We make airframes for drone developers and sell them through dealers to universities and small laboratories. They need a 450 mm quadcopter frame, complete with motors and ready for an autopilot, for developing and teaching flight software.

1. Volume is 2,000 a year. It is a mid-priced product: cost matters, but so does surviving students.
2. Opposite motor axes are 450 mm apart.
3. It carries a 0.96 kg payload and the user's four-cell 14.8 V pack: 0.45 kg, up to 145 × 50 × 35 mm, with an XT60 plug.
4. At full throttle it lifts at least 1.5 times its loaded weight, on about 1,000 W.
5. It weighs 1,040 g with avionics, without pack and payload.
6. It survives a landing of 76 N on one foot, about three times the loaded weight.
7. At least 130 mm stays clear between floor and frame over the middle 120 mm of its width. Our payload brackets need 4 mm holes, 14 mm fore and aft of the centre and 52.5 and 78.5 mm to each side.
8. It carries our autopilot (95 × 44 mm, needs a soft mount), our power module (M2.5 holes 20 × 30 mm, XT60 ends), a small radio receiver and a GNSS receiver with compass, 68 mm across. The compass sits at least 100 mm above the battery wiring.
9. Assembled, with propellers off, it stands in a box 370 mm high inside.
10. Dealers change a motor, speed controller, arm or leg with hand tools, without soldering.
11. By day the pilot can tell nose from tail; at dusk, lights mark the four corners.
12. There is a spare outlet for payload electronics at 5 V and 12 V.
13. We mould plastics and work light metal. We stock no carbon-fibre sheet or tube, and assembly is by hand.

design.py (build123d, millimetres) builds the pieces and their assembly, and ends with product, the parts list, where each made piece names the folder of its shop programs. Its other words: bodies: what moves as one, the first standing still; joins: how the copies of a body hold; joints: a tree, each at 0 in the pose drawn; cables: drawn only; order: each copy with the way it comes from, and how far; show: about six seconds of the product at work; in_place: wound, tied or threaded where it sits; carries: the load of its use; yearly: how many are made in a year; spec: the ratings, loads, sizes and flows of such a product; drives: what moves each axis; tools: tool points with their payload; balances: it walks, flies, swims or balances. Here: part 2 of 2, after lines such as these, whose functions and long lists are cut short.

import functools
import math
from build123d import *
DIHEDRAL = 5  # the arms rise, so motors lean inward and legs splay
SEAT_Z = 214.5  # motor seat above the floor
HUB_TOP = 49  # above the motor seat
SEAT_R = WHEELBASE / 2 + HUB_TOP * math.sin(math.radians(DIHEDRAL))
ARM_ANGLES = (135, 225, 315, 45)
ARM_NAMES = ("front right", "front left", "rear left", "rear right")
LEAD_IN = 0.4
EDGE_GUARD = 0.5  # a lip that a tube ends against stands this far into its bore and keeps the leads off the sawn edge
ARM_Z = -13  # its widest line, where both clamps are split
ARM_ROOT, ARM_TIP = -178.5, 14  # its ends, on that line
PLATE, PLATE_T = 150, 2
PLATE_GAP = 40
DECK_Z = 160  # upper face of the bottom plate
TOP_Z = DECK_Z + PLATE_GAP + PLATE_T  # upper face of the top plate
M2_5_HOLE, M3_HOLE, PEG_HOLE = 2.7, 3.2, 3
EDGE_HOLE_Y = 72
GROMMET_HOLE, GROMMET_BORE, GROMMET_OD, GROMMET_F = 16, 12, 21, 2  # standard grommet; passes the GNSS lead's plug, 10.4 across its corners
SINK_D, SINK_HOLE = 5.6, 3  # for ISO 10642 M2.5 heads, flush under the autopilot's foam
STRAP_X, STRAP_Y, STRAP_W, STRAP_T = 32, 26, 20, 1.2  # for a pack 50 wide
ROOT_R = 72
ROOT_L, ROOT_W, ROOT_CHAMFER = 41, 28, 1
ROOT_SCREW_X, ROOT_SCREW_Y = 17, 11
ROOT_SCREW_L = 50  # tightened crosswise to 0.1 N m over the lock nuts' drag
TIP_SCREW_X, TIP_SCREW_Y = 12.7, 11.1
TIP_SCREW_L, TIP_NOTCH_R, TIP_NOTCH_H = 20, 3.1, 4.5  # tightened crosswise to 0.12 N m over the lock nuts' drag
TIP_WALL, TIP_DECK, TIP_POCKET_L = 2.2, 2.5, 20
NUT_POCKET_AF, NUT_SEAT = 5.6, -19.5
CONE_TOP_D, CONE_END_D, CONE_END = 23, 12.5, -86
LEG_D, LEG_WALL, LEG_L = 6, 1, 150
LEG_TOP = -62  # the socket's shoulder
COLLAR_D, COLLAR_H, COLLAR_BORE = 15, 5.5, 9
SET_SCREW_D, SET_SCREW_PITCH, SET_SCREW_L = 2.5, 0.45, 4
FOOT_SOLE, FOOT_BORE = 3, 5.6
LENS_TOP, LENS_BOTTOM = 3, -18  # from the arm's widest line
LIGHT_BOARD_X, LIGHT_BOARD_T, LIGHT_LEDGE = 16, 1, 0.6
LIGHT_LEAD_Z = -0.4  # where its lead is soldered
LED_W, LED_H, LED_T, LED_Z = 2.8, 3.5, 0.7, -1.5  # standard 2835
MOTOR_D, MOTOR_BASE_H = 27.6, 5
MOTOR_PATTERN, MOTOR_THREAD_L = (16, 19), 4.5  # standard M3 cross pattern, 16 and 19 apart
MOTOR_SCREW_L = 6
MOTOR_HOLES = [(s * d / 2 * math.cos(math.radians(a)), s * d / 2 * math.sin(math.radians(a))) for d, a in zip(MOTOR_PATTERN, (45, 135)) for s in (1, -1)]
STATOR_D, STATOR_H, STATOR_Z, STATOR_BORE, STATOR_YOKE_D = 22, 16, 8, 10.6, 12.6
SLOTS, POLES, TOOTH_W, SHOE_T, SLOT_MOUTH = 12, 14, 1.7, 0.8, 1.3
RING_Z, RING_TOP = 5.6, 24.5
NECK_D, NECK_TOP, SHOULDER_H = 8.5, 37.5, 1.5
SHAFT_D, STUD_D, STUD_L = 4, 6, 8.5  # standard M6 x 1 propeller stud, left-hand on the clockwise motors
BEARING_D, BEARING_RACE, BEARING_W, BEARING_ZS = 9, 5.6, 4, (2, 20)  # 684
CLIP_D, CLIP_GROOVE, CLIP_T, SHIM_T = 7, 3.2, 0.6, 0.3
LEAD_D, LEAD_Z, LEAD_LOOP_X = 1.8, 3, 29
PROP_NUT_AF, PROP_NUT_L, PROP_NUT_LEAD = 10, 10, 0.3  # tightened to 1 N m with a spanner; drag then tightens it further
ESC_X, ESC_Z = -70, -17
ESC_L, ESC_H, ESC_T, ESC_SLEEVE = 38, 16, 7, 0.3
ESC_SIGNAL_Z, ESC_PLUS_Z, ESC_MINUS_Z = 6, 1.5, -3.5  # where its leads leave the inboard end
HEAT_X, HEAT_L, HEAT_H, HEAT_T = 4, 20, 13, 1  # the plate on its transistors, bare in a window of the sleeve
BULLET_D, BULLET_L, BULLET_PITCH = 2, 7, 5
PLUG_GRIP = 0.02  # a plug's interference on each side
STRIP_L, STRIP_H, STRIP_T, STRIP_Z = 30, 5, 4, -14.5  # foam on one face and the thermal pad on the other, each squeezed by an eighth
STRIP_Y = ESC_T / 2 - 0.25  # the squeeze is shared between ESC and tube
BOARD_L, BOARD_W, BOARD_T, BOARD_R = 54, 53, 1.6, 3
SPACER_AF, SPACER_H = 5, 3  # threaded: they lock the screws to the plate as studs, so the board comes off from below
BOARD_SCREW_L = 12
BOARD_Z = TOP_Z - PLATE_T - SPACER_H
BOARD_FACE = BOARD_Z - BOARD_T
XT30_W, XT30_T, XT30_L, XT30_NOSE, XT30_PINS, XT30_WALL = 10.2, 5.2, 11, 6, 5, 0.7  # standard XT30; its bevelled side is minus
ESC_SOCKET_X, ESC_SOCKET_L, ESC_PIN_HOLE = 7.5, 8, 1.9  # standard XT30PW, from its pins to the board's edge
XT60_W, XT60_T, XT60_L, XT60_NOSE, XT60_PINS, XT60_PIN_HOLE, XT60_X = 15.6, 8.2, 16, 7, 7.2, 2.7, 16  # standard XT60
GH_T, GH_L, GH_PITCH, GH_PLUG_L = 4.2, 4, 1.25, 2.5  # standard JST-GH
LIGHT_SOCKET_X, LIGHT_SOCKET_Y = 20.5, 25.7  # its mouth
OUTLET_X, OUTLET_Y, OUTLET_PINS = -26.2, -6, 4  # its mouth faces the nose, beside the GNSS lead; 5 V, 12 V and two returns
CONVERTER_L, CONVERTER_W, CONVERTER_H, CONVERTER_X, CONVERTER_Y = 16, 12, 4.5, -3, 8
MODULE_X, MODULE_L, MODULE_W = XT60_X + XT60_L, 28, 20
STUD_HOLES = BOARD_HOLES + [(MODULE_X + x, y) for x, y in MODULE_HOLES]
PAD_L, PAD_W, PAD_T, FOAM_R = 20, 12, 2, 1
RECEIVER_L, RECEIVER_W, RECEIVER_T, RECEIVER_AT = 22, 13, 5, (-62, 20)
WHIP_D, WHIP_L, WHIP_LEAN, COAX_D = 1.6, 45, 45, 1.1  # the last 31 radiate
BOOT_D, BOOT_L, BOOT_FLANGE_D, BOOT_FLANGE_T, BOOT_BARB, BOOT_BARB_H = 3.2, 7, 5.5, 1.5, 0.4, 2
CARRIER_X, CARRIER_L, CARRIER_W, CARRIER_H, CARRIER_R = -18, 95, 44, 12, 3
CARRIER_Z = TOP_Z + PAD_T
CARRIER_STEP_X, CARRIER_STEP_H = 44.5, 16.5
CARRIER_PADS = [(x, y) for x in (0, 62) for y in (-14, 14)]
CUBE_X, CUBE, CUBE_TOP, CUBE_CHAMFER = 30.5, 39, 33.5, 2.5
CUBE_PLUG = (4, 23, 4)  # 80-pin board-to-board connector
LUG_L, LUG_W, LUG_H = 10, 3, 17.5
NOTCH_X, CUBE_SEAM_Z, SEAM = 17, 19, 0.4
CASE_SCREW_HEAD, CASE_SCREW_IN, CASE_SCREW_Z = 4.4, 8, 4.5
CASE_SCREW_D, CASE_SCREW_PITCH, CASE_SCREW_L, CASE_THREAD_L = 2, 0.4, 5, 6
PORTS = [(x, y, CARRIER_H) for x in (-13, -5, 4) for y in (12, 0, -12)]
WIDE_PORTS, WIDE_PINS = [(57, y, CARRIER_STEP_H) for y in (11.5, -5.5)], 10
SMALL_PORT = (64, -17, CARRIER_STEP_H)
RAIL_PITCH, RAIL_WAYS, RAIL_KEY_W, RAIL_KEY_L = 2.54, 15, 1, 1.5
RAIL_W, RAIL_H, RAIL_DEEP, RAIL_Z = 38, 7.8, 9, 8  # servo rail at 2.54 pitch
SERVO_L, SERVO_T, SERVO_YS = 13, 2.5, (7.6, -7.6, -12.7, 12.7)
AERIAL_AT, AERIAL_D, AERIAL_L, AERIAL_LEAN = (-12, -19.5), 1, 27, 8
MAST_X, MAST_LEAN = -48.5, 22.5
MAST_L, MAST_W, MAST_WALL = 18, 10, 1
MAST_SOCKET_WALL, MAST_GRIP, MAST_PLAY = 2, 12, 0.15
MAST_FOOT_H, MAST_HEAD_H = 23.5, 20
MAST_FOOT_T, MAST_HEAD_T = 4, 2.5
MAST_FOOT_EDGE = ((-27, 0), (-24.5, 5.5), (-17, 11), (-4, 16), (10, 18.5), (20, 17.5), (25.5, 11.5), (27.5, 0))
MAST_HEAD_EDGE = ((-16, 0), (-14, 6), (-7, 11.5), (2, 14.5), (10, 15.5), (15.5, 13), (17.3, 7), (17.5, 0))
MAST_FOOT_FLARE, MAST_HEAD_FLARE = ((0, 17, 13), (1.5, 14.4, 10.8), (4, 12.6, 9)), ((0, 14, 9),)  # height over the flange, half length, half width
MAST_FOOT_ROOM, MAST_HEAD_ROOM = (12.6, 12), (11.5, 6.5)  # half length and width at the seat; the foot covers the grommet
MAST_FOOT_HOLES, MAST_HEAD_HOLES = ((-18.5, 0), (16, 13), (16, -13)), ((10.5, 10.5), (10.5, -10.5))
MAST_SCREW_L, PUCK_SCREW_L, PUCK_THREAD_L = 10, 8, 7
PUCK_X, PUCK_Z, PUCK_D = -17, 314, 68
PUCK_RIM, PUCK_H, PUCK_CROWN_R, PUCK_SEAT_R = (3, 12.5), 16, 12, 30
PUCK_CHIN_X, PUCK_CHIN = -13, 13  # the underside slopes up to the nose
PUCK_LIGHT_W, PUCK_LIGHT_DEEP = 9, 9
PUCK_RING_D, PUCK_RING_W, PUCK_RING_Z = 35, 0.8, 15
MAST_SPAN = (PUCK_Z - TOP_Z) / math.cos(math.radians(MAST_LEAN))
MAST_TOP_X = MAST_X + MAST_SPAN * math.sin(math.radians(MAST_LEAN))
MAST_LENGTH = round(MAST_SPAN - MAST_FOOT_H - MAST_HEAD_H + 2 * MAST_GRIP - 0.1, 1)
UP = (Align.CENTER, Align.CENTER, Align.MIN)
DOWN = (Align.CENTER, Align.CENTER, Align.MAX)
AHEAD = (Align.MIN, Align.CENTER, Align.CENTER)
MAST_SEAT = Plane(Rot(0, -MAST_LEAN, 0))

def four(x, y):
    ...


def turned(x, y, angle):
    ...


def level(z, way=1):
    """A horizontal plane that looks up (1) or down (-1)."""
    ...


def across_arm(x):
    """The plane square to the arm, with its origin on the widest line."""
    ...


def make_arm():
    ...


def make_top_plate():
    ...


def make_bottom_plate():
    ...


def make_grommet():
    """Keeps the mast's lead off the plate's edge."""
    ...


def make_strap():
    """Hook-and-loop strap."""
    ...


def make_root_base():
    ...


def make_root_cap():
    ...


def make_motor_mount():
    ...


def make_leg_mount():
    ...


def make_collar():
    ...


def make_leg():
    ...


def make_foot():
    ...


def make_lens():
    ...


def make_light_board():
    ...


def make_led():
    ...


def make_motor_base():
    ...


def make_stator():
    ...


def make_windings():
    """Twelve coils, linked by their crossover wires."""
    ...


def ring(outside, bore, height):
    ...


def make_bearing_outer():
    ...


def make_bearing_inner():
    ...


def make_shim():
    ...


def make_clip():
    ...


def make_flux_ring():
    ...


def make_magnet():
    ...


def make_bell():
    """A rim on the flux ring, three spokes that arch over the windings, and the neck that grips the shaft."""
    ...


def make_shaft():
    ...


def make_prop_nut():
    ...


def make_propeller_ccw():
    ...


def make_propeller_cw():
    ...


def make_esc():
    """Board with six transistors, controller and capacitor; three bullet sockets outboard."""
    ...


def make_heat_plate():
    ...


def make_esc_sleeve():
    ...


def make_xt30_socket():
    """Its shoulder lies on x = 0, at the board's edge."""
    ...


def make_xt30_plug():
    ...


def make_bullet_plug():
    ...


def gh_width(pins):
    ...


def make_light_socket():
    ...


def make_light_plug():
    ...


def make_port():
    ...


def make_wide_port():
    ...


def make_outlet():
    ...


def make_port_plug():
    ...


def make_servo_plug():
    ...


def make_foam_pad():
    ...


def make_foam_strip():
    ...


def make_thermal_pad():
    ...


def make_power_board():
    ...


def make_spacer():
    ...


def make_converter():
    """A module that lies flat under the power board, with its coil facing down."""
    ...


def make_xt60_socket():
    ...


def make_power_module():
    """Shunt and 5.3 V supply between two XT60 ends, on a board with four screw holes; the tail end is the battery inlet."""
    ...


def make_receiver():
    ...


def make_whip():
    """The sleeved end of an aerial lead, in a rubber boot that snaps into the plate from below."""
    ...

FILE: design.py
# ---------------------------------------------------------------- autopilot

def cube_plan():
    with BuildSketch() as plan:
        with Locations((CUBE_X, 0)):
            Rectangle(CUBE, CUBE)
        chamfer(plan.vertices(), CUBE_CHAMFER)
    return plan.sketch


def carrier_lug():
    with BuildPart() as lug:
        with Locations((CUBE_X, (3 + LUG_W - CARRIER_W) / 2)):
            Box(LUG_L, LUG_W, LUG_H, align=UP)
    return lug.part


CASE_SCREWS = [Pos(x, side * CARRIER_W / 2, CASE_SCREW_Z) * Rot(-side * 90, 0, 0)
               for side in (1, -1) for x in (CARRIER_X + CASE_SCREW_IN, CARRIER_X + CARRIER_L - CASE_SCREW_IN)]


def make_carrier():
    tail = CARRIER_X + CARRIER_L
    with BuildPart() as carrier:
        with BuildSketch():
            with Locations((CARRIER_X + CARRIER_L / 2, 0)):
                RectangleRounded(CARRIER_L, CARRIER_W, CARRIER_R)
        extrude(amount=CARRIER_STEP_H)
        with Locations((CARRIER_STEP_X, 0, CARRIER_H)):
            Box(CARRIER_L, CARRIER_W, CARRIER_H, align=(Align.MAX, Align.CENTER, Align.MIN), mode=Mode.SUBTRACT)
        with BuildSketch(level(CARRIER_H - 1)):
            add(cube_plan())
            with Locations((NOTCH_X, 0)):
                Rectangle(CARRIER_STEP_X - NOTCH_X, CARRIER_W, align=(Align.MIN, Align.MIN))
        extrude(amount=CARRIER_H, mode=Mode.SUBTRACT)
        add(carrier_lug())
        with Locations((CUBE_X, 0, CARRIER_H - 1)):
            Box(CUBE_PLUG[0] + 2 * PLUG_GRIP, *CUBE_PLUG[1:], align=UP)
        for places, pins in ((PORTS, 6), (WIDE_PORTS, WIDE_PINS), ([SMALL_PORT], 2)):
            with Locations(*places):
                Box(GH_T, gh_width(pins), GH_L, align=DOWN, mode=Mode.SUBTRACT)
        with Locations((tail - RAIL_DEEP, 0, RAIL_Z)):
            Box(RAIL_DEEP, RAIL_W, RAIL_H + 1, align=AHEAD, mode=Mode.SUBTRACT)
        with Locations(*[(tail - RAIL_DEEP, y, RAIL_Z) for y in SERVO_YS]):  # guides for the four motor outputs
            Box(RAIL_DEEP - 2, SERVO_T + 1, RAIL_H + 1, align=AHEAD)
            Box(RAIL_DEEP, SERVO_T, RAIL_H, align=AHEAD, mode=Mode.SUBTRACT)
        with Locations((tail, 0, CARRIER_STEP_H)), GridLocations(1, RAIL_PITCH, 1, RAIL_WAYS):  # a key slot over each way of the rail
            Box(2 * RAIL_KEY_L, RAIL_KEY_W, CARRIER_STEP_H - RAIL_Z, align=DOWN, mode=Mode.SUBTRACT)
        with Locations(*CASE_SCREWS):
            CounterSinkHole(CASE_SCREW_D / 2, CASE_SCREW_HEAD / 2, CASE_THREAD_L, 90)
        with Locations(Pos(*AERIAL_AT, CARRIER_H - 1) * Rot(0, AERIAL_LEAN, 0)):
            Cylinder(AERIAL_D / 2, AERIAL_L + 1, align=UP)
    return carrier.part


def make_cube():
    with BuildPart() as cube:
        with BuildSketch(level(CARRIER_H - 1)):
            add(cube_plan())
        extrude(amount=CUBE_TOP - CARRIER_H + 1)
        chamfer(cube.edges().group_by(Axis.Z)[-1], 0.6)
        with BuildSketch(level(CUBE_SEAM_Z)):
            add(cube_plan())
            add(offset(cube_plan(), -SEAM, kind=Kind.INTERSECTION, mode=Mode.PRIVATE), mode=Mode.SUBTRACT)
        extrude(amount=SEAM, mode=Mode.SUBTRACT)
        add(carrier_lug(), mode=Mode.SUBTRACT)
        with Locations((CUBE_X, 0, CARRIER_H - 1)):
            Box(*CUBE_PLUG, align=UP, mode=Mode.SUBTRACT)
    return cube.part


# ---------------------------------------------------------------- GNSS mast

def mast_section(grow=0.0):
    with BuildSketch() as section:
        Ellipse(MAST_L / 2 + grow, MAST_W / 2 + grow)
    return section.sketch


def make_mast():
    with BuildPart() as mast:
        with BuildSketch():
            add(mast_section())
            add(mast_section(-MAST_WALL), mode=Mode.SUBTRACT)
        extrude(amount=MAST_LENGTH)
    return mast.part


def seat_at(height):
    """A plane parallel to a mast socket's seat, with its origin on the mast's axis."""
    return Plane((0, 0, height / math.cos(math.radians(MAST_LEAN))), x_dir=MAST_SEAT.x_dir, z_dir=MAST_SEAT.z_dir)


def mast_socket_skin(edge, thick, flare, height):
    """An egg-shaped flange that flares into an oval socket."""
    waist = height - MAST_GRIP + 4
    with BuildPart() as skin:
        for rise, size in ((0, 1), (0.6 * thick, 0.985), (thick, 0.94)):
            with BuildSketch(seat_at(rise)):
                with BuildLine():
                    Spline(*[(size * x, size * y) for x, y in (*edge, *[(x, -y) for x, y in edge[-2:0:-1]])], periodic=True)
                make_face()
        loft(ruled=True)
        for rise, *size in flare:
            with BuildSketch(seat_at(thick + rise)):
                Ellipse(*size)
        for z, grow in ((waist, 0.2), (height, 0)):
            with BuildSketch(level(z)):
                add(mast_section(MAST_SOCKET_WALL + grow))
        loft(ruled=True)
    return skin.part


def mast_bore(height):
    """The mast's bonded seat, with its lead-in."""
    with BuildPart() as bore:
        for z, grow in ((height - MAST_GRIP, MAST_PLAY), (height - LEAD_IN, MAST_PLAY + 0.11), (height, MAST_PLAY + LEAD_IN)):
            with BuildSketch(level(z)):
                add(mast_section(grow))
        loft(ruled=True)
    return bore.part


def mast_room(mouth, height):
    """The cable's way under the mast's shoulder."""
    with BuildPart() as room:
        with BuildSketch(MAST_SEAT):
            Ellipse(*mouth)
        for z, grow in ((height - MAST_GRIP - 1.5, 0.1), (height - MAST_GRIP, 0)):
            with BuildSketch(level(z)):
                add(mast_section(grow - MAST_WALL - EDGE_GUARD))
        loft(ruled=True)
    return room.part


def mast_socket(edge, thick, flare, mouth, height, holes):
    with BuildPart() as socket:
        add(mast_socket_skin(edge, thick, flare, height))
        add(mast_bore(height), mode=Mode.SUBTRACT)
        add(mast_room(mouth, height), mode=Mode.SUBTRACT)
        with BuildSketch(MAST_SEAT):
            with Locations(*holes):
                Circle(M2_5_HOLE / 2)
        extrude(amount=thick, mode=Mode.SUBTRACT)
    return socket.part


def make_mast_foot():
    return mast_socket(MAST_FOOT_EDGE, MAST_FOOT_T, MAST_FOOT_FLARE, MAST_FOOT_ROOM, MAST_FOOT_H, MAST_FOOT_HOLES)


def make_mast_head():
    return mast_socket(MAST_HEAD_EDGE, MAST_HEAD_T, MAST_HEAD_FLARE, MAST_HEAD_ROOM, MAST_HEAD_H, MAST_HEAD_HOLES)


PUCK_HOLES = [(MAST_TOP_X - x - PUCK_X, y) for x, y in MAST_HEAD_HOLES]


@functools.cache
def puck_body():
    r = PUCK_D / 2
    with BuildPart() as body:
        with BuildSketch(Plane.XZ):
            with BuildLine():
                Polyline((PUCK_CROWN_R, PUCK_H), (0, PUCK_H), (0, 0), (PUCK_SEAT_R, 0), (r, PUCK_RIM[0]), (r, PUCK_RIM[1]))
                TangentArc((PUCK_CROWN_R, PUCK_H), (r, PUCK_RIM[1]), tangent=(1, -0.05))
            make_face()
        revolve(axis=Axis.Z)
        split(bisect_by=Plane(Pos(PUCK_CHIN_X, 0, 0) * Rot(0, PUCK_CHIN, 0)))
    return body.part


def puck_window(side):
    with BuildPart() as window:
        with Locations((0, side * PUCK_D / 2, PUCK_RIM[0] + 0.5)):
            Box(PUCK_LIGHT_W, 2 * PUCK_LIGHT_DEEP, PUCK_H, align=UP)
    return window.part


def make_puck():
    with BuildPart() as puck:
        add(puck_body())
        for side in (1, -1):
            add(puck_window(side), mode=Mode.SUBTRACT)
        with Locations((0, 0, PUCK_RING_Z)):  # the seam round the aerial's cap
            add(ring(PUCK_RING_D, PUCK_RING_D - 2 * PUCK_RING_W, PUCK_H), mode=Mode.SUBTRACT)
        with Locations(*PUCK_HOLES):
            Cylinder(1.25, PUCK_THREAD_L, align=UP, mode=Mode.SUBTRACT)
    return puck.part


def make_puck_light():
    with BuildPart() as light:
        add(puck_body())
        add(puck_window(1), mode=Mode.INTERSECT)
    return light.part


# ---------------------------------------------------------------- standard fasteners

def screw(d, length, head_d, head_h, key, button=False):
    """ISO 4762 cap screw, or ISO 7380 button screw."""
    with BuildPart() as part:
        with BuildSketch(Plane.XZ):
            with BuildLine():
                Polyline((0, head_h), (0, -length), (d / 2 - 0.3, -length), (d / 2, 0.3 - length), (d / 2, 0), (head_d / 2, 0))
                if button:
                    Line((head_d / 2, 0), (head_d / 2, 0.25))
                    RadiusArc((head_d / 2, 0.25), (0.6 * key, head_h), -0.6 * head_d)
                    Line((0.6 * key, head_h), (0, head_h))
                else:
                    Polyline((head_d / 2, 0), (head_d / 2, head_h - 0.25), (head_d / 2 - 0.25, head_h), (0, head_h))
            make_face()
        revolve(axis=Axis.Z)
        with BuildSketch(level(head_h, -1)):
            RegularPolygon(key / 2, 6, major_radius=False)
        extrude(amount=0.55 * head_h, mode=Mode.SUBTRACT)
    return part.part


def sunk_screw(d, length, head_d, key):
    """ISO 10642 countersunk screw, with the top of its head on z = 0."""
    with BuildPart() as part:
        with BuildSketch(Plane.XZ):
            Polygon((0, 0), (0, -length), (d / 2 - 0.25, -length), (d / 2, 0.25 - length), (d / 2, (d - head_d) / 2), (head_d / 2, 0), align=None)
        revolve(axis=Axis.Z)
        with BuildSketch():
            RegularPolygon(key / 2, 6, major_radius=False)
        extrude(amount=-1.1, mode=Mode.SUBTRACT)
    return part.part


def lock_nut(d, flats, height, overall):
    """ISO 10511 nylon-insert nut."""
    with BuildPart() as nut:
        with BuildSketch():
            RegularPolygon(flats / 2, 6, major_radius=False)
        extrude(amount=height)
        Cylinder(0.47 * flats, overall, align=UP)
        chamfer(nut.edges().sort_by(Axis.Z)[-1], 0.35)
        Cylinder(d / 2, overall, align=UP, mode=Mode.SUBTRACT)
    return nut.part


def make_set_screw():
    with BuildPart() as part:
        Cylinder(SET_SCREW_D / 2, SET_SCREW_L, align=DOWN)
        chamfer(part.edges().sort_by(Axis.Z)[0], 0.3)
        with BuildSketch():
            RegularPolygon(0.65, 6, major_radius=False)
        extrude(amount=-1.5, mode=Mode.SUBTRACT)
    return part.part


# ---------------------------------------------------------------- places

SEATS = [Rot(0, 0, a) * Pos(SEAT_R, 0, SEAT_Z) * Rot(0, -DIHEDRAL, 0) for a in ARM_ANGLES]
ROOTS = [Rot(0, 0, a) * Pos(ROOT_R, 0, DECK_Z) for a in ARM_ANGLES]
QUADRANTS = [tuple(math.copysign(1, v) for v in turned(1, 0, a)) for a in ARM_ANGLES]
FLIP = Rot(180, 0, 0)
OUTWARD = Rot(0, 90, 0)
MAST_AT = Pos(MAST_X, 0, TOP_Z) * Rot(0, MAST_LEAN, 0)
CARRIER_AT = Pos(0, 0, CARRIER_Z)
UNDER_TOP = TOP_Z - PLATE_T
XT60_Z = BOARD_FACE - XT60_T / 2
ESC_INLET = ESC_X - ESC_L / 2
ESC_OUTLET = ESC_X + ESC_L / 2 + BULLET_L
RAIL_X = CARRIER_X + CARRIER_L - RAIL_DEEP
RECEIVER_Z = DECK_Z + PAD_T
ESC_SOCKETS = [Pos(sx * ESC_SOCKET_X, sy * BOARD_W / 2, BOARD_FACE - XT30_T / 2) * Rot(0, 0, sy * 90) for sx, sy in QUADRANTS]
XT30_PLUS, XT30_MINUS = XT30_PINS / 2, -XT30_PINS / 2  # along y of every socket and plug
LIGHT_SOCKETS = [Pos(sx * LIGHT_SOCKET_X, sy * LIGHT_SOCKET_Y, BOARD_FACE - GH_T / 2) * Rot(0, 0, sy * 90) * OUTWARD for sx, sy in QUADRANTS]
USED_PORTS = PORTS[0:9:3]  # GNSS, receiver, power module

if __name__ == "__main__":
    arm, root_base, root_cap, motor_mount, leg_holder = make_arm(), make_root_base(), make_root_cap(), make_motor_mount(), make_leg_mount()
    collar, leg, foot, lens, light_board = make_collar(), make_leg(), make_foot(), make_lens(), make_light_board()
    motor_base, stator, windings, bell, flux_ring = make_motor_base(), make_stator(), make_windings(), make_bell(), make_flux_ring()
    magnet, shaft, shim, clip, bearing_outer, bearing_inner = make_magnet(), make_shaft(), make_shim(), make_clip(), make_bearing_outer(), make_bearing_inner()
    prop_nut, propeller_ccw, propeller_cw = make_prop_nut(), make_propeller_ccw(), make_propeller_cw()
    esc, esc_sleeve, xt30_plug, bullet_plug, foam_strip, foam_pad = make_esc(), make_esc_sleeve(), make_xt30_plug(), make_bullet_plug(), make_foam_strip(), make_foam_pad()
    heat_plate, thermal_pad, xt30_socket, whip = make_heat_plate(), make_thermal_pad(), make_xt30_socket(), make_whip()
    wide_port, case_screw = make_wide_port(), sunk_screw(CASE_SCREW_D, CASE_SCREW_L, CASE_SCREW_HEAD, 1.3)
    light_socket, light_plug, port, port_plug, servo_plug = make_light_socket(), make_light_plug(), make_port(), make_port_plug(), make_servo_plug()
    strap, spacer, puck_light, set_screw = make_strap(), make_spacer(), make_puck_light(), make_set_screw()
    led, converter = make_led(), make_converter()
    root_screw, tip_screw = screw(2.5, ROOT_SCREW_L, 4.5, 2.5, 2), screw(3, TIP_SCREW_L, 5.5, 3, 2.5)
    motor_screw, board_screw = screw(3, MOTOR_SCREW_L, 5.7, 1.65, 2, True), sunk_screw(2.5, BOARD_SCREW_L, SINK_D, 1.5)
    mast_screw, puck_screw = (screw(2.5, length, 4.7, 1.4, 1.5, True) for length in (MAST_SCREW_L, PUCK_SCREW_L))
    nut_m3, nut_m2_5 = lock_nut(3, 5.5, 2.4, 4), lock_nut(2.5, 5, 2, 2.75)
    root_holes, tip_holes = four(ROOT_SCREW_X, ROOT_SCREW_Y), four(TIP_SCREW_X, TIP_SCREW_Y)
    front, rear, anticlockwise, clockwise = slice(0, 2), slice(2, 4), slice(0, 4, 2), slice(1, 4, 2)

    assembly = Compound(children=[
        Pos(0, 0, DECK_Z - PLATE_T) * make_bottom_plate(),  # Bottom plate-1
        Pos(0, 0, UNDER_TOP) * make_top_plate(),  # Top plate-1
        *[Pos(x, 0, DECK_Z - PLATE_T) * strap for x in (-STRAP_X, STRAP_X)],  # Battery strap
        *[at * root_base for at in ROOTS[front]],  # Front root base
        *[at * root_base for at in ROOTS[rear]],  # Rear root base
        *[at * root_cap for at in ROOTS[front]],  # Front root cap
        *[at * root_cap for at in ROOTS[rear]],  # Rear root cap
        *[at * Pos(x, y, PLATE_GAP + PLATE_T) * root_screw for at in ROOTS for x, y in root_holes],  # Root screw
        *[at * Pos(x, y, -PLATE_T) * FLIP * nut_m2_5 for at in ROOTS for x, y in root_holes],  # Root nut
        *[at * arm for at in SEATS],  # Arm
        *[at * motor_mount for at in SEATS[front]],  # Front motor mount
        *[at * motor_mount for at in SEATS[rear]],  # Rear motor mount
        *[at * leg_holder for at in SEATS[front]],  # Front leg mount
        *[at * leg_holder for at in SEATS[rear]],  # Rear leg mount
        *[at * Pos(x, y, -TIP_NOTCH_H) * tip_screw for at in SEATS for x, y in tip_holes],  # Tip screw
        *[at * Pos(x, y, NUT_SEAT) * FLIP * nut_m3 for at in SEATS for x, y in tip_holes],  # Tip nut
        *[at * Pos(0, 0, CONE_END - COLLAR_H) * collar for at in SEATS],  # Leg collar
        *[at * Pos(-LEG_D / 2 - SET_SCREW_L, 0, CONE_END - COLLAR_H / 2) * Rot(0, -90, 0) * set_screw for at in SEATS],  # Collar screw
        *[at * Pos(0, 0, LEG_TOP - LEG_L) * leg for at in SEATS],  # Leg
        *[at * Pos(0, 0, LEG_TOP - LEG_L - FOOT_SOLE) * foot for at in SEATS],  # Foot
        *[at * lens for at in SEATS],  # Lens
        *[at * across_arm(LIGHT_BOARD_X).location * light_board for at in SEATS],  # LED board
        *[at * across_arm(LIGHT_BOARD_X + LIGHT_BOARD_T).location * Pos(0, LED_Z, 0) * led for at in SEATS[front]],  # Front LED
        *[at * across_arm(LIGHT_BOARD_X + LIGHT_BOARD_T).location * Pos(0, LED_Z, 0) * led for at in SEATS[rear]],  # Rear LED
        *[at * motor_base for at in SEATS[anticlockwise]],  # Motor base
        *[at * motor_base for at in SEATS[clockwise]],  # Motor base left-hand
        *[at * stator for at in SEATS[anticlockwise]],  # Motor stator
        *[at * stator for at in SEATS[clockwise]],  # Motor stator left-hand
        *[at * windings for at in SEATS[anticlockwise]],  # Motor windings
        *[at * windings for at in SEATS[clockwise]],  # Motor windings left-hand
        *[at * Pos(0, 0, z) * bearing_outer for at in SEATS[anticlockwise] for z in BEARING_ZS],  # Motor bearing outer ring
        *[at * Pos(0, 0, z) * bearing_outer for at in SEATS[clockwise] for z in BEARING_ZS],  # Motor bearing outer ring left-hand
        *[at * Pos(0, 0, z) * bearing_inner for at in SEATS[anticlockwise] for z in BEARING_ZS],  # Motor bearing inner ring
        *[at * Pos(0, 0, z) * bearing_inner for at in SEATS[clockwise] for z in BEARING_ZS],  # Motor bearing inner ring left-hand
        *[at * shaft for at in SEATS[anticlockwise]],  # Motor shaft right-hand
        *[at * shaft for at in SEATS[clockwise]],  # Motor shaft left-hand
        *[at * Pos(0, 0, BEARING_ZS[0] - SHIM_T) * shim for at in SEATS[anticlockwise]],  # Motor shim
        *[at * Pos(0, 0, BEARING_ZS[0] - SHIM_T) * shim for at in SEATS[clockwise]],  # Motor shim left-hand
        *[at * Pos(0, 0, BEARING_ZS[0] - SHIM_T - CLIP_T) * clip for at in SEATS[anticlockwise]],  # Motor circlip
        *[at * Pos(0, 0, BEARING_ZS[0] - SHIM_T - CLIP_T) * clip for at in SEATS[clockwise]],  # Motor circlip left-hand
        *[at * bell for at in SEATS[anticlockwise]],  # Motor bell
        *[at * bell for at in SEATS[clockwise]],  # Motor bell left-hand
        *[at * Pos(0, 0, RING_Z) * flux_ring for at in SEATS[anticlockwise]],  # Motor flux ring
        *[at * Pos(0, 0, RING_Z) * flux_ring for at in SEATS[clockwise]],  # Motor flux ring left-hand
        *[at * Pos(0, 0, STATOR_Z) * Rot(0, 0, k * 360 / POLES) * magnet for at in SEATS[anticlockwise] for k in range(POLES)],  # Motor magnet
        *[at * Pos(0, 0, STATOR_Z) * Rot(0, 0, k * 360 / POLES) * magnet for at in SEATS[clockwise] for k in range(POLES)],  # Motor magnet left-hand
        *[at * Pos(x, y, -TIP_DECK) * FLIP * motor_screw for at in SEATS for x, y in MOTOR_HOLES],  # Motor screw
        *[at * Pos(0, 0, NECK_TOP) * Rot(0, 0, 90) * prop_nut for at in SEATS[anticlockwise]],  # Propeller nut right-hand
        *[at * Pos(0, 0, NECK_TOP) * Rot(0, 0, 90) * prop_nut for at in SEATS[clockwise]],  # Propeller nut left-hand
        *[at * Pos(0, 0, HUB_TOP) * Rot(0, 0, 90) * propeller_ccw for at in SEATS[anticlockwise]],  # Propeller CCW
        *[at * Pos(0, 0, HUB_TOP) * Rot(0, 0, 90) * propeller_cw for at in SEATS[clockwise]],  # Propeller CW
        *[at * Pos(ESC_X, 0, ESC_Z) * esc for at in SEATS],  # ESC
        *[at * Pos(ESC_X, 0, ESC_Z) * esc_sleeve for at in SEATS],  # ESC sleeve
        *[at * Pos(ESC_X, 0, ESC_Z) * heat_plate for at in SEATS],  # ESC heat plate
        *[at * Pos(ESC_X + HEAT_X, STRIP_Y, STRIP_Z) * Rot(-90, 0, 0) * thermal_pad for at in SEATS],  # Thermal pad
        *[at * Pos(ESC_X + HEAT_X, -STRIP_Y, STRIP_Z) * Rot(90, 0, 0) * foam_strip for at in SEATS],  # Foam strip
        *[at * xt30_plug for at in ESC_SOCKETS],  # ESC supply plug
        *[at * Pos(ESC_OUTLET, 0, ESC_Z + k * BULLET_PITCH) * OUTWARD * bullet_plug for at in SEATS for k in (1, 0, -1)],  # Motor lead plug
        Pos(0, 0, BOARD_Z) * FLIP * make_power_board(),  # Power board-1
        *[Pos(x, y, BOARD_Z) * spacer for x, y in STUD_HOLES],  # Board spacer
        *[Pos(x, y, TOP_Z) * board_screw for x, y in STUD_HOLES],  # Board screw
        *[Pos(x, y, BOARD_FACE) * FLIP * nut_m2_5 for x, y in STUD_HOLES],  # Board nut
        *[at * xt30_socket for at in ESC_SOCKETS],  # ESC socket
        Pos(XT60_X, 0, XT60_Z) * make_xt60_socket(),  # Supply socket-1
        *[at * light_socket for at in LIGHT_SOCKETS],  # LED socket
        *[at * light_plug for at in LIGHT_SOCKETS],  # LED plug
        Pos(OUTLET_X, OUTLET_Y, BOARD_FACE - GH_T / 2) * Rot(0, 0, 180) * OUTWARD * make_outlet(),  # Payload socket-1
        Pos(CONVERTER_X, CONVERTER_Y, BOARD_FACE) * converter,  # Buck converter-1
        Pos(CONVERTER_X, -CONVERTER_Y, BOARD_FACE) * converter,  # Buck-boost converter-1
        Pos(MODULE_X, 0, XT60_Z) * make_power_module(),  # Power module-1
        Pos(*RECEIVER_AT, RECEIVER_Z) * make_receiver(),  # Radio receiver-1
        *[Rot(0, 0, a) * Pos(0, EDGE_HOLE_Y, DECK_Z - PLATE_T) * whip for a in (0, 180)],  # Receiver aerial
        *[Pos(x, y, TOP_Z) * foam_pad for x, y in CARRIER_PADS],  # Foam pad
        Pos(*RECEIVER_AT, DECK_Z) * foam_pad,  # Foam pad-5
        CARRIER_AT * make_carrier(),  # Autopilot carrier-1
        CARRIER_AT * make_cube(),  # Autopilot cube-1
        *[CARRIER_AT * Pos(p) * port for p in PORTS],  # Autopilot port
        *[CARRIER_AT * Pos(p) * wide_port for p in WIDE_PORTS],  # Autopilot wide port
        CARRIER_AT * Pos(SMALL_PORT) * light_socket,  # Autopilot small port-1
        *[CARRIER_AT * at * case_screw for at in CASE_SCREWS],  # Autopilot case screw
        *[CARRIER_AT * Pos(p) * port_plug for p in USED_PORTS],  # Port plug
        *[CARRIER_AT * Pos(RAIL_X, y, RAIL_Z) * servo_plug for y in SERVO_YS],  # Signal plug
        Pos(MAST_X, 0, TOP_Z) * make_grommet(),  # Grommet-1
        MAST_AT * make_mast_foot(),  # Mast foot-1
        MAST_AT * Pos(0, 0, MAST_FOOT_H - MAST_GRIP) * make_mast(),  # Mast-1
        MAST_AT * Pos(0, 0, MAST_SPAN) * Rot(0, 180, 0) * make_mast_head(),  # Mast head-1

        *[Pos(MAST_X + x, y, TOP_Z + MAST_FOOT_T) * mast_screw for x, y in MAST_FOOT_HOLES],  # Mast screw
        *[Pos(MAST_X + x, y, UNDER_TOP) * FLIP * nut_m2_5 for x, y in MAST_FOOT_HOLES],  # Mast nut
        Pos(PUCK_X, 0, PUCK_Z) * make_puck(),  # GNSS receiver-1
        *[Pos(PUCK_X, 0, PUCK_Z) * Rot(0, 0, a) * puck_light for a in (0, 180)],  # GNSS window
        *[Pos(PUCK_X + x, y, PUCK_Z - MAST_HEAD_T) * FLIP * puck_screw for x, y in PUCK_HOLES],  # GNSS screw
    ])


# ---------------------------------------------------------------- product

def point(place, x, y, z):
    return [round(v, 3) for v in (place * Pos(x, y, z)).position]


def way(place, x, y, z):
    return [round(v, 5) for v in ((place * Pos(x, y, z)).position - place.position).normalized()]


def copies(name, count, k=0):
    """The kth set of count copies of a piece."""
    return [f"{name}-{k * count + i + 1}" for i in range(count)]


def of_end(name, k):
    return f"{'Front' if k < 2 else 'Rear'} {name}-{k % 2 + 1}"


def handed(name, k):
    return f"{name} {'left' if k % 2 else 'right'}-hand-{k // 2 + 1}"


def propeller_of(k):
    return f"Propeller {'CW' if k % 2 else 'CCW'}-{k // 2 + 1}"


def of_motor(name, k, count=1):
    """The copies of a part of the kth motor; the clockwise motors are the left-hand model."""
    return copies(f"Motor {name}{' left-hand' * (k % 2)}", count, k // 2)


def motor_fixed(k):
    return [*of_motor("base", k), *of_motor("stator", k), *of_motor("windings", k), *of_motor("bearing outer ring", k, 2)]


def motor_turning(k):
    return [*of_motor("bell", k), *of_motor("flux ring", k), *of_motor("shim", k), *of_motor("circlip", k), handed("Motor shaft", k),
            *of_motor("bearing inner ring", k, 2), *of_motor("magnet", k, POLES)]


def put(what, side=None, travel=20):
    step = {"put": [what] if isinstance(what, str) else what}
    return step | {"from": side, "travel": travel} if side else step


def arm_steps(k):
    n, at = k + 1, SEATS[k]
    up, down, out, inward, left, right = (way(at, *v) for v in ((0, 0, 1), (0, 0, -1), (1, 0, 0), (-1, 0, 0), (0, 1, 0), (0, -1, 0)))
    return [
        {"group": f"motor {n}", "steps": [put(of_end("motor mount", k)), put(motor_fixed(k) + motor_turning(k), up), put(copies("Motor screw", 4, k), down)]},
        # The motor is plugged into its ESC on the bench. The LED lead and the ESC's leads are fed down the arm from the tip,
        # and the ESC is drawn in after them; the motor follows beside the tip on its leads, and the ESC comes out again the same way.
        {"group": f"esc {n}", "steps": [put([f"ESC-{n}", f"ESC sleeve-{n}", f"ESC heat plate-{n}"]), put(f"Thermal pad-{n}", left), put(f"Foam strip-{n}", right),
                                        put(copies("Motor lead plug", 3, k), out)]},
        {"group": f"led {n}", "steps": [put(f"LED board-{n}"), put(of_end("LED", k), out)]},
        {"group": f"light {n}", "steps": [put(f"Lens-{n}"), put(f"@led {n}", inward)]},
        {"group": f"propeller {n}", "steps": [put(handed("Propeller nut", k)), put(propeller_of(k), up)]},  # one piece as it leaves the mould
        {"group": f"arm {n}", "steps": [
            put(f"Arm-{n}"), put(f"@esc {n}", out, ARM_TIP - ESC_INLET + 2), put(of_end("leg mount", k), down, 40), put(f"@light {n}", up, 40), put(f"@motor {n}", up, 15),
            put(copies("Tip nut", 4, k), down, 30), put(copies("Tip screw", 4, k), up, 60),
            put(f"Leg collar-{n}", down), put(f"Leg-{n}", down, 40), put(f"Collar screw-{n}", inward, 10), put(f"Foot-{n}", down)]}]


def arm_joins(k):
    n = k + 1
    return [[f"Foot-{n}", f"Leg-{n}", "press"], [f"LED board-{n}", f"Lens-{n}", "glue"], [propeller_of(k), handed("Propeller nut", k), "overmould"],
            [f"Foam strip-{n}", f"ESC sleeve-{n}", "glue"], [f"Thermal pad-{n}", f"ESC heat plate-{n}", "glue"],  # self-adhesive
            *[[plug, f"ESC-{n}", "press"] for plug in copies("Motor lead plug", 3, k)],
            [f"ESC socket-{n}", "Power board-1", "solder"], [f"ESC supply plug-{n}", f"ESC socket-{n}", "press"],
            *[[name, *of_motor("base", k), "glue"] for name in copies("Motor screw", 4, k)], [f"Collar screw-{n}", f"Leg collar-{n}", "glue"],  # removable thread locker
            [of_end("LED", k), f"LED board-{n}", "solder"], [f"LED socket-{n}", "Power board-1", "solder"], [f"Signal plug-{n}", "Autopilot carrier-1", "press"],
            [f"LED plug-{n}", f"LED socket-{n}", "press"]]  # a JST-GH plug also latches


def cable(d, colour, *through):
    return {"d": d, "finish": f"{colour} rubber", "through": [["frame", list(p), list(w)] for p, w in through]}


def on_arm(k, p, w):
    return point(SEATS[k], *p), way(SEATS[k], *w)


def mirrored(k, *through):
    """Points given for the rear right quarter, in the quarter of the kth arm."""
    sx, sy = QUADRANTS[k]
    return [((sx * p[0], sy * p[1], p[2]), (sx * w[0], sy * w[1], w[2])) for p, w in through]


def motor_leads(k):
    """Red and black change sockets on the clockwise arms, which reverses those motors."""
    entry, hand = ARM_Z + LENS_TOP + LEAD_D / 2 + 0.4, (-1) ** k
    loop = (LEAD_Z - entry) / 2
    return [cable(LEAD_D, colour, *[on_arm(k, *p) for p in (
        ((MOTOR_D / 2 - 4, y, LEAD_Z), OUT), ((LEAD_LOOP_X, y, LEAD_Z), OUT), ((LEAD_LOOP_X + loop, y, LEAD_Z - loop), BELOW), ((LEAD_LOOP_X, y, entry), IN),
        ((0, y, entry), IN), ((ESC_OUTLET + BULLET_L, 0, ESC_Z + hand * i * BULLET_PITCH), IN))])
        for i, colour in ((1, "#d8283c"), (0, "#3a46c8"), (-1, "#2a2a34")) for y in [-i * (LEAD_D + 0.1)]]


def supply_lead(k, pin, esc_z, colour):
    """From a pin of the XT30 plug, round a service loop that lets the plug out to the plate's edge, and up the arm to the same pole of the ESC."""
    (sx, sy), start = QUADRANTS[k], point(ESC_SOCKETS[k], XT30_L, pin, 0)
    x, y, z = abs(start[0]), abs(start[1]), start[2]
    lane = (x - ESC_SOCKET_X) * 0.6
    loop = mirrored(k, ((x, y, z), (0, 1, 0)), ((x, y + SUPPLY_BEND, z - SUPPLY_BEND), BELOW), ((x, y, z - 2 * SUPPLY_BEND), (0, -1, 0)),
                    ((19.5, 25.5 + 1.3 * lane, z - 2 * SUPPLY_BEND), (1, 0, 0)))
    return cable(SUPPLY_D, colour, *loop, on_arm(k, (ARM_ROOT - 4, sx * sy * lane, ESC_Z - 2), OUT), on_arm(k, (ARM_ROOT + ROOT_L, sx * sy * lane, ESC_Z - 2), OUT),
                 on_arm(k, (ESC_INLET, 0, ESC_Z + esc_z), OUT))


def light_lead(k):
    """Along the arm's tail, under the ESC."""
    start, tail = ARM_Z + LIGHT_LEAD_Z, ARM_Z - 15
    plug = (LIGHT_SOCKET_X, LIGHT_SOCKET_Y + GH_PLUG_L, BOARD_FACE - GH_T / 2)
    return cable(1.6, "white", *[on_arm(k, (x, 0, z), IN) for x, z in ((LIGHT_BOARD_X, start), (10, start), (-14, tail), (ARM_ROOT - 3, tail))],
                 *mirrored(k, ((26, 32, 171), (-1, 0.3, 0.2)), ((plug[0], plug[1] + 6, 178), (0, 0, 1)), ((plug[0], plug[1] + 6, plug[2] - 6), (0, 0, 1)), (plug, (0, -1, 0))))


def signal_lead(k):
    """Along the arm's crown, up through the side opening, and beside the autopilot to its servo rail."""
    sx, sy = QUADRANTS[k]
    lane, lying, rail = CARRIER_W / 2 + (2 if sx > 0 else 4), TOP_Z + 1, (RAIL_X + SERVO_L, SERVO_YS[k], CARRIER_Z + RAIL_Z)
    rise = (mirrored(k, ((26, 37, 188), (-1, 0.7, 0)), ((14, 45, 191), (-1, 0.3, 0.6)), ((9, 43, 199), (0, -0.6, 1)), ((16, 35.5, lying + 1), (1, -0.7, 0))) if sx > 0 else
            mirrored(k, ((26, 37, 188), (-1, 0.7, 0)), ((11, 48, 195), (-1, 0.5, 0.7)), ((-6, 50, lying), (-1, -0.3, 0.2)), ((-24, 36, lying + 0.3), (-1, -0.9, 0))))
    turn = (lane - abs(rail[1])) / 2
    return cable(1.6, "black", *[on_arm(k, (x, 0, ESC_Z + ESC_SIGNAL_Z), IN) for x in (ESC_INLET, ARM_ROOT - 1)], *rise,
                 ((42, sy * lane, lying), OUT), ((rail[0] - 6, sy * lane, lying), OUT),
                 ((rail[0] + turn + 3, sy * (lane - turn), (lying + rail[2]) / 2), (0, -sy * turn, 4.5)), (rail, IN))


def arm_cables(k):
    return [*motor_leads(k), supply_lead(k, XT30_PLUS, ESC_PLUS_Z, "red"), supply_lead(k, XT30_MINUS, ESC_MINUS_Z, "black"), light_lead(k), signal_lead(k)]


def to_port(k, x, y):
    """The end of a lead that rises at x, y through the right-hand opening and drops into a port."""
    px, py, pz = USED_PORTS[k]
    top, span = CARRIER_Z + pz + GH_PLUG_L, math.hypot(px - x, py - y)
    return [((x, y, BOARD_FACE), ABOVE), ((x, y, top), ABOVE), (((x + px) / 2, (y + py) / 2, top + span / 2), (px - x, py - y, 0)), ((px, py, top), BELOW)]


def aerial_lead(side):
    """Along the bottom plate, from the receiver into the boot on that side."""
    x, y, z = RECEIVER_AT[0] + RECEIVER_L / 2, RECEIVER_AT[1] + side * 3, RECEIVER_Z + 1.5
    lying, boot = DECK_Z + STRAP_T + COAX_D, DECK_Z + BOOT_BARB_H
    across = [] if side > 0 else [((x + 8, y - 9, lying), (0, -1, 0))]
    return cable(COAX_D, "grey", ((x, y, z), OUT), *across, ((-35, side * 30, lying), (1, side, 0)), ((-9, side * 56, lying), (0.8, side, 0)),
                 ((-1.5, side * (EDGE_HOLE_Y - 5), boot + 5), (0.3, side, 0)), ((0, side * EDGE_HOLE_Y, boot), BELOW))


def tapped(d, pitch, length, holes, **hand):
    return [{"male": False, "d": d, "pitch": pitch, **hand, "from": [x, y, 0], "to": [x, y, length]} for x, y in holes]


def stud(**hand):
    return [{"male": True, "d": STUD_D, "pitch": 1, **hand, "from": [0, 0, NECK_TOP], "to": [0, 0, NECK_TOP + STUD_L]}]


def case_thread(at, length, male):
    return {"male": male, "d": CASE_SCREW_D, "pitch": CASE_SCREW_PITCH, "from": point(at, 0, 0, (CASE_SCREW_D - CASE_SCREW_HEAD) / 2), "to": point(at, 0, 0, -length)}


def made(folder, material, finish, **more):
    return {"folder": folder, "material": material, "finish": finish, **more}


def bought(name, material, finish, grams, **more):
    return {"bought": name, "material": material, "finish": finish, "grams": grams, **more}


CARBON = "phenolic laminate"
PROFILE = "aluminium 6063-T6"
LEG_STOCK = "aluminium 7075-T6"
NYLON = "PA6-GF30"
ORANGE, BLACK, CARBON_GREY, PALE_GREY = "#f4741c plastic", "#2e2e30 plastic", "#48484b plastic", "#cfcfd1 plastic"
MOTOR_CCW, MOTOR_CW = (f"brushless outrunner motor 2216 {sense}, 920 KV, 14.8 V, 17 A, shaft M6 x 1 {hand}-hand" for sense, hand in (("CCW", "right"), ("CW", "left")))
MOTOR_PARTS = {  # material, finish, grams
    "stator": ("silicon steel", "steel", 16), "windings": ("copper", "copper", 11), "bearing outer ring": ("bearing steel", "steel", 0.7),
    "bearing inner ring": ("bearing steel", "steel", 0.3), "shim": ("brass", "brass", 0.03), "circlip": ("spring steel", "blackened steel", 0.1),
    "bell": ("aluminium 7075", "#3a3a3c paint", 3.3), "flux ring": ("steel", "#1e1e20 paint", 12), "magnet": ("neodymium", "nickel", 0.7)}
MOTOR_MODELS = (("", MOTOR_CCW), (" left-hand", MOTOR_CW))
ESC_UNIT = "brushless speed controller 20 A, 11 to 17 V, freewheeling, with heat plate and 18 AWG supply leads"
AUTOPILOT = "autopilot module on carrier board, 5 V 3 W"
GNSS = "GNSS receiver with compass, CAN, 5 V 0.7 W"
AUTOPILOT_PORTS = [*copies("Autopilot port", len(PORTS)), *copies("Autopilot wide port", len(WIDE_PORTS)), "Autopilot small port-1"]
OUTLET_PARTS = ["Payload socket-1", "Buck converter-1", "Buck-boost converter-1"]
ARMS = range(len(ARM_ANGLES))
ROTORS = [f"{name} rotor" for name in ARM_NAMES]
ABOVE, BELOW, OUT, IN = [0, 0, 1], [0, 0, -1], [1, 0, 0], [-1, 0, 0]
SUPPLY_D, SUPPLY_BEND = 2.3, 8
STUDS = len(STUD_HOLES)
LANDING = 76  # on one foot: three times the weight with pack and payload
UP_MAST = way(MAST_AT, 0, 0, 1)
PAYLOAD_KG, PACK_KG, THRUST = 0.96, 0.45, 12.5  # thrust: the most of one rotor, on a full pack

product = {
    "name": "450 mm quadcopter development frame",
    "yearly": 2000,
    "pieces": {
        "Bottom plate": made("bottom_plate", CARBON, CARBON_GREY),
        "Top plate": made("top_plate", CARBON, CARBON_GREY),
        "Arm": made("arm", PROFILE, "#48484b anodised"),
        "Leg": made("leg", LEG_STOCK, "black anodised"),
        "Mast": made("mast", PROFILE, "#cfcfd1 anodised"),
        **{f"{end} {name}": made(name.replace(" ", "_"), NYLON, colour)
           for name in ("root base", "root cap", "motor mount", "leg mount") for end, colour in (("Front", ORANGE), ("Rear", BLACK))},
        "Leg collar": made("leg_collar", "aluminium 6061-T6", "black anodised", threads=[
            {"male": False, "d": SET_SCREW_D, "pitch": SET_SCREW_PITCH, "from": [-COLLAR_D / 2, 0, COLLAR_H / 2], "to": [-COLLAR_BORE / 2, 0, COLLAR_H / 2]}]),
        "Foot": made("foot", "rubber EPDM", "black rubber"),
        "Lens": made("lens", "PC", "clear"),
        "LED board": made("led_board", "FR4", "green"),
        "Front LED": bought("LED 2835, white, 60 mA", "nylon", "white plastic", 0.02),
        "Rear LED": bought("LED 2835, red, 60 mA", "nylon", "red plastic", 0.02),
        "Power board": made("power_board", "FR4", "black"),
        "Propeller CCW": made("propeller_ccw", NYLON, "#454547 plastic"),
        "Propeller CW": made("propeller_cw", NYLON, "#454547 plastic"),
        "Propeller nut right-hand": made("propeller_nut_right", "aluminium 6061-T6", "aluminium", threads=tapped(STUD_D, 1, PROP_NUT_L, [(0, 0)])),
        "Propeller nut left-hand": made("propeller_nut_left", "aluminium 6061-T6", "aluminium", threads=tapped(STUD_D, 1, PROP_NUT_L, [(0, 0)], left=True)),
        "Mast foot": made("mast_foot", NYLON, PALE_GREY),
        "Mast head": made("mast_head", NYLON, PALE_GREY),
        "Foam pad": made("foam_pad", "foam", "black foam"),
        "Foam strip": made("foam_strip", "foam", "black foam"),
        "Thermal pad": made("thermal_pad", "silicone", "#8a9bb0 rubber"),
        **{f"Motor base{hand}": bought(model, "aluminium 7075", "#4a4a4c paint", 7.5, threads=tapped(3, 0.5, MOTOR_THREAD_L, MOTOR_HOLES)) for hand, model in MOTOR_MODELS},
        **{f"Motor {name}{hand}": bought(model, *part) for name, part in MOTOR_PARTS.items() for hand, model in MOTOR_MODELS},
        "Motor shaft right-hand": bought(MOTOR_CCW, "steel", "steel", 5.5, threads=stud()),
        "Motor shaft left-hand": bought(MOTOR_CW, "steel", "steel", 5.5, threads=stud(left=True)),
        "ESC": bought(ESC_UNIT, "FR4", "green", 14),
        "ESC sleeve": bought(ESC_UNIT, "polyolefin", BLACK, 0.6),
        "ESC heat plate": bought(ESC_UNIT, "aluminium", "aluminium", 0.7),
        "ESC supply plug": bought("XT30 plug, 30 A", "nylon and brass", "yellow plastic", 1),
        "ESC socket": bought("XT30PW board socket, 30 A", "nylon and brass", "yellow plastic", 1.2),
        "Motor lead plug": bought("bullet plug 2 mm, 25 A, sleeved", "brass", "gold", 0.3),
        "Supply socket": bought("XT60 board socket, 60 A, 100 A peak", "nylon and brass", "yellow plastic", 4),
        "LED socket": bought("JST-GH board socket, 2 pins", "nylon", "white plastic", 0.1),
        "LED plug": bought("JST-GH plug, 2 pins", "nylon", "white plastic", 0.1),
        "Payload socket": bought("JST-GH board socket, 4 pins", "nylon", "white plastic", 0.2),
        "Buck converter": bought("step-down converter module, 9 to 17 V in, 5 V 1 A out", "FR4", BLACK, 1),
        "Buck-boost converter": bought("step-up and step-down converter module, 9 to 17 V in, 12 V 0.5 A out", "FR4", BLACK, 1.5),
        "Port plug": bought("JST-GH plug, 6 pins", "nylon", "white plastic", 0.2),
        "Signal plug": bought("servo plug, 3 pins, 2.54 pitch", "nylon", BLACK, 0.3),
        "Power module": bought("power module 14.8 V, 100 A peak, XT60 battery inlet, 5.3 V 3 A output, four M2.5 holes", "FR4", BLACK, 20),
        "Radio receiver": bought("radio control receiver 2.4 GHz, 5 V 0.3 W, two U.FL sockets for diversity", "FR4", BLACK, 3),
        "Receiver aerial": bought("whip aerial 2.4 GHz on coaxial lead with U.FL plug, snap-in boot for a 3 hole", "rubber", "black rubber", 1),
        "Autopilot carrier": bought(AUTOPILOT, "ABS", PALE_GREY, 38, threads=[case_thread(at, CASE_THREAD_L, False) for at in CASE_SCREWS]),
        "Autopilot cube": bought(AUTOPILOT, "aluminium", "#f5a988 paint", 33),
        "Autopilot port": bought(AUTOPILOT, "nylon", "white plastic", 0.2),
        "Autopilot wide port": bought(AUTOPILOT, "nylon", "white plastic", 0.3),
        "Autopilot small port": bought(AUTOPILOT, "nylon", "white plastic", 0.1),
        "Autopilot case screw": bought(AUTOPILOT, "stainless steel", "nickel", 0.1, threads=[case_thread(Pos(), CASE_SCREW_L, True)]),
        "GNSS receiver": bought(GNSS, "ABS", PALE_GREY, 47, threads=tapped(2.5, 0.45, PUCK_THREAD_L, PUCK_HOLES)),
        "GNSS window": bought(GNSS, "PC", "white plastic", 1),
        "Battery strap": bought("hook-and-loop battery strap 20 x 250", "fabric", "black fabric", 4),
        "Grommet": bought(f"rubber grommet for a {GROMMET_HOLE} mm hole, {GROMMET_HOLE} x {GROMMET_BORE}, {PLATE_T} mm panel", "rubber", "black rubber", 1.44, flexible=True),
        "Board spacer": bought(f"threaded hexagon spacer M2.5 x {SPACER_H}, {SPACER_AF} across flats", "brass", "nickel", 0.4, threads=tapped(2.5, 0.45, SPACER_H, [(0, 0)])),
        "Root screw": {"bought": f"ISO4762 M2.5x{ROOT_SCREW_L}", "finish": "blackened steel"},
        "Root nut": {"bought": "ISO10511 M2.5"},
        "Tip screw": {"bought": f"ISO4762 M3x{TIP_SCREW_L}"},
        "Tip nut": {"bought": "ISO10511 M3"},
        "Collar screw": {"bought": f"ISO4026 M{SET_SCREW_D}x{SET_SCREW_L}", "finish": "blackened steel"},
        "Motor screw": {"bought": f"ISO7380 M3x{MOTOR_SCREW_L}"},
        "Board screw": {"bought": f"ISO10642 M2.5x{BOARD_SCREW_L}"},
        "Board nut": {"bought": "ISO10511 M2.5"},
        "Mast screw": {"bought": f"ISO7380 M2.5x{MAST_SCREW_L}"},
        "Mast nut": {"bought": "ISO10511 M2.5"},
        "GNSS screw": {"bought": f"ISO7380 M2.5x{PUCK_SCREW_L}"},
    },
    "bodies": {"frame": ["Bottom plate-1"], **{ROTORS[k]: motor_turning(k) + [handed("Propeller nut", k), propeller_of(k)] for k in ARMS}},
    "joins": [
        *[join for k in ARMS for join in arm_joins(k)],
        *[[pad, other, "glue"] for pad in copies("Foam pad", 4) for other in ("Autopilot carrier-1", "Top plate-1")],  # self-adhesive
        ["Foam pad-5", "Radio receiver-1", "glue"], ["Foam pad-5", "Bottom plate-1", "glue"],
        *[[name, "Bottom plate-1", "snap"] for name in copies("Receiver aerial", 2)],
        *[[f"Port plug-{k + 1}", f"Autopilot port-{PORTS.index(p) + 1}", "press"] for k, p in enumerate(USED_PORTS)],  # these also latch
        *[[strap_name, "Bottom plate-1", "tie"] for strap_name in copies("Battery strap", 2)],  # closed by their hook and loop
        *[[name, "Autopilot carrier-1", "solder"] for name in AUTOPILOT_PORTS],  # to the board inside its case
        ["Autopilot cube-1", "Autopilot carrier-1", "press"],  # plugged in, and screwed from inside the case
        *[[name, "Power board-1", "solder"] for name in OUTLET_PARTS],
        ["Supply socket-1", "Power board-1", "solder"], ["Power module-1", "Supply socket-1", "press"],
        ["Mast-1", "Mast foot-1", "glue"], ["Mast-1", "Mast head-1", "glue"],
    ],
    "joints": [{"name": ROTORS[k], "type": "hinge", "on": "frame", "moves": ROTORS[k], "at": point(SEATS[k], 0, 0, HUB_TOP), "axis": way(SEATS[k], 0, 0, 1)} for k in ARMS],
    # Direct drive at 0.0104 N m/A and 0.5 A idle: 12 A rated, 17 A peak, up to 9800 rpm under load. Hover with pack and payload takes 0.09 N m.
    "drives": [{"joint": ROTORS[k], "by": [*of_motor("stator", k), *of_motor("flux ring", k)], "rated": 0.12, "peak": 0.17, "speed": 9800 * 6} for k in ARMS],
    "tools": [{"on": "Bottom plate-1", "at": [0, 0, DECK_Z - PLATE_T], "payload_kg": PAYLOAD_KG}],
    "balances": True,
    # Rails
    #   14.8 V, 68 A peak: the user's four-cell pack -> XT60 inlet at the tail -> power module -> XT60 socket on the power board.
    #   5.3 V, 3 A: power module -> six-core lead -> autopilot, which feeds GNSS and receiver.
    #   5 V, 1 A: step-down converter on the power board -> resettable 0.35 A fuse -> four LED sockets, and -> resettable 0.5 A fuse -> payload socket, which is left free for the user.
    #   12 V, 0.5 A, also from a low pack: step-up and step-down converter on the power board -> resettable 0.5 A fuse -> payload socket.
    #   Both converters lie behind a resettable 1.5 A fuse. The motor rail has no fuse, which would drop the craft; the power module watches its current.
    # Each motor: XT30 socket on the power board -> plug and two 18 AWG leads, black on its bevelled side -> 20 A ESC in the arm
    #   -> three 20 AWG leads with bullet plugs, 17 A peak. The ESCs freewheel, so that nothing unscrews a propeller.
    # Each ESC: two-core signal lead -> servo rail of the autopilot. It senses the rotor by back EMF; there is no encoder or brake.
    # Each LED board: two-core lead down the arm -> JST-GH socket on the power board. 68 ohm in series keeps a white or a red LED under 50 mA.
    # GNSS and compass: CAN lead down the mast -> autopilot. Receiver: four-core lead -> autopilot; a coaxial lead to each aerial.
    # Stop: the radio's motor-stop channel and the failsafes end the ESC signals; pulling the XT60 isolates everything.
    "cables": [
        *[lead for k in ARMS for lead in arm_cables(k)],
        cable(2.4, "black", (point(MAST_AT, 0, 0, MAST_SPAN), [-v for v in UP_MAST]), (point(MAST_AT, 0, 0, 2), [-v for v in UP_MAST]),
              ((-42, 4, 184), (1, 0.7, 0)), ((-18, 23, 184.5), (0.6, 1, 0)), *to_port(0, -14.4, 34)),
        cable(2.4, "black", ((RECEIVER_AT[0] + RECEIVER_L / 2, RECEIVER_AT[1], RECEIVER_Z + 3), OUT), ((-30, 16, 175), (1, -0.1, 0.7)), ((-6, 21, 184), (1, 1, 0.3)), *to_port(1, 0, 31)),
        cable(2.4, "black", ((MODULE_X + MODULE_L / 2, MODULE_W / 2, XT60_Z), (0, 1, 0)), ((40, 19.5, 185), (-1, 0.3, -0.3)), ((20, 24, 184.5), (-1, 0.8, 0)), *to_port(2, 14.4, 34)),
        aerial_lead(1), aerial_lead(-1),
    ],
    "order": [
        *[step for k in ARMS for step in arm_steps(k)],
        {"group": "mast", "steps": [put("Mast-1"), put("Mast head-1", UP_MAST),
                                    put(["GNSS receiver-1", *copies("GNSS window", 2)], ABOVE), put(copies("GNSS screw", 2), BELOW, 10)]},
        {"group": "power", "steps": [put("Power board-1"), put(["Supply socket-1", *copies("ESC socket", 4), *copies("LED socket", 4), *OUTLET_PARTS], BELOW), put("Power module-1", OUT)]},
        {"group": "deck", "steps": [
            put("Top plate-1"), put(copies("Board screw", STUDS), ABOVE), put(copies("Board spacer", STUDS), BELOW),
            put("Grommet-1", ABOVE, 10), put("Mast foot-1", ABOVE), put(copies("Mast screw", 3), ABOVE, 40), put(copies("Mast nut", 3), BELOW),
            put("@power", BELOW), put(copies("Board nut", STUDS), BELOW),
            put(copies("Foam pad", 4), ABOVE), put(["Autopilot carrier-1", "Autopilot cube-1", *AUTOPILOT_PORTS, *copies("Autopilot case screw", 4)], ABOVE, 10),
            put("@mast", UP_MAST, 40),  # its lead's plug goes through foot and grommet first, with the deck open and before the glue
            put(["Port plug-1", "Port plug-3"], ABOVE, 10)]},
        put("Bottom plate-1"),
        {"put": copies("Battery strap", 2), "in_place": "threaded"},
        put(copies("Receiver aerial", 2), BELOW, 10), put("Foam pad-5", ABOVE), put("Radio receiver-1", ABOVE),
        put([of_end("root base", k) for k in ARMS], ABOVE),
        *[put(f"@arm {k + 1}", ABOVE, 50) for k in ARMS],
        put([of_end("root cap", k) for k in ARMS], ABOVE),
        put("@deck", ABOVE, 40),
        put(copies("Root screw", 16), ABOVE, 55),
        put(copies("Root nut", 16), BELOW),
        *[put([f"ESC supply plug-{k + 1}", f"LED plug-{k + 1}"], [0, QUADRANTS[k][1], 0], 10) for k in ARMS],  # from the open sides, on their leads' loops
        put(copies("Signal plug", 4), OUT),
        put("Port plug-2", ABOVE, 10),
        *[put(f"@propeller {k + 1}", way(SEATS[k], 0, 0, 1)) for k in ARMS],  # screwed on last
    ],
    "show": [
        {"light": True, "seconds": 0.5},
        {"move": {ROTORS[k]: (-1) ** k * 360 for k in ARMS}, "seconds": 1.5},
        {"move": {ROTORS[k]: (-1) ** k * 2160 for k in ARMS}, "seconds": 2.5, "steady": True},
        {"move": {ROTORS[k]: (-3240 if k % 2 else 3600) for k in ARMS}, "seconds": 1.5, "steady": True},
    ],
    "carries": [{"on": ["Bottom plate-1"], "newtons": round(9.81 * (PAYLOAD_KG + PACK_KG))}],
    "spec": {
        "grams": 870 + 170,
        "volts": 14.8, "watts": 1000,
        "loads": [{"on": of_motor("base", k)[0], "newtons": THRUST, "way": way(SEATS[k], 0, 0, 1), "at": point(SEATS[k], 0, 0, 0)} for k in ARMS]
        + [{"on": "Foot-1", "newtons": LANDING, "way": ABOVE, "at": point(SEATS[0], 0, 0, LEG_TOP - LEG_L - FOOT_SOLE)}],
    },
}
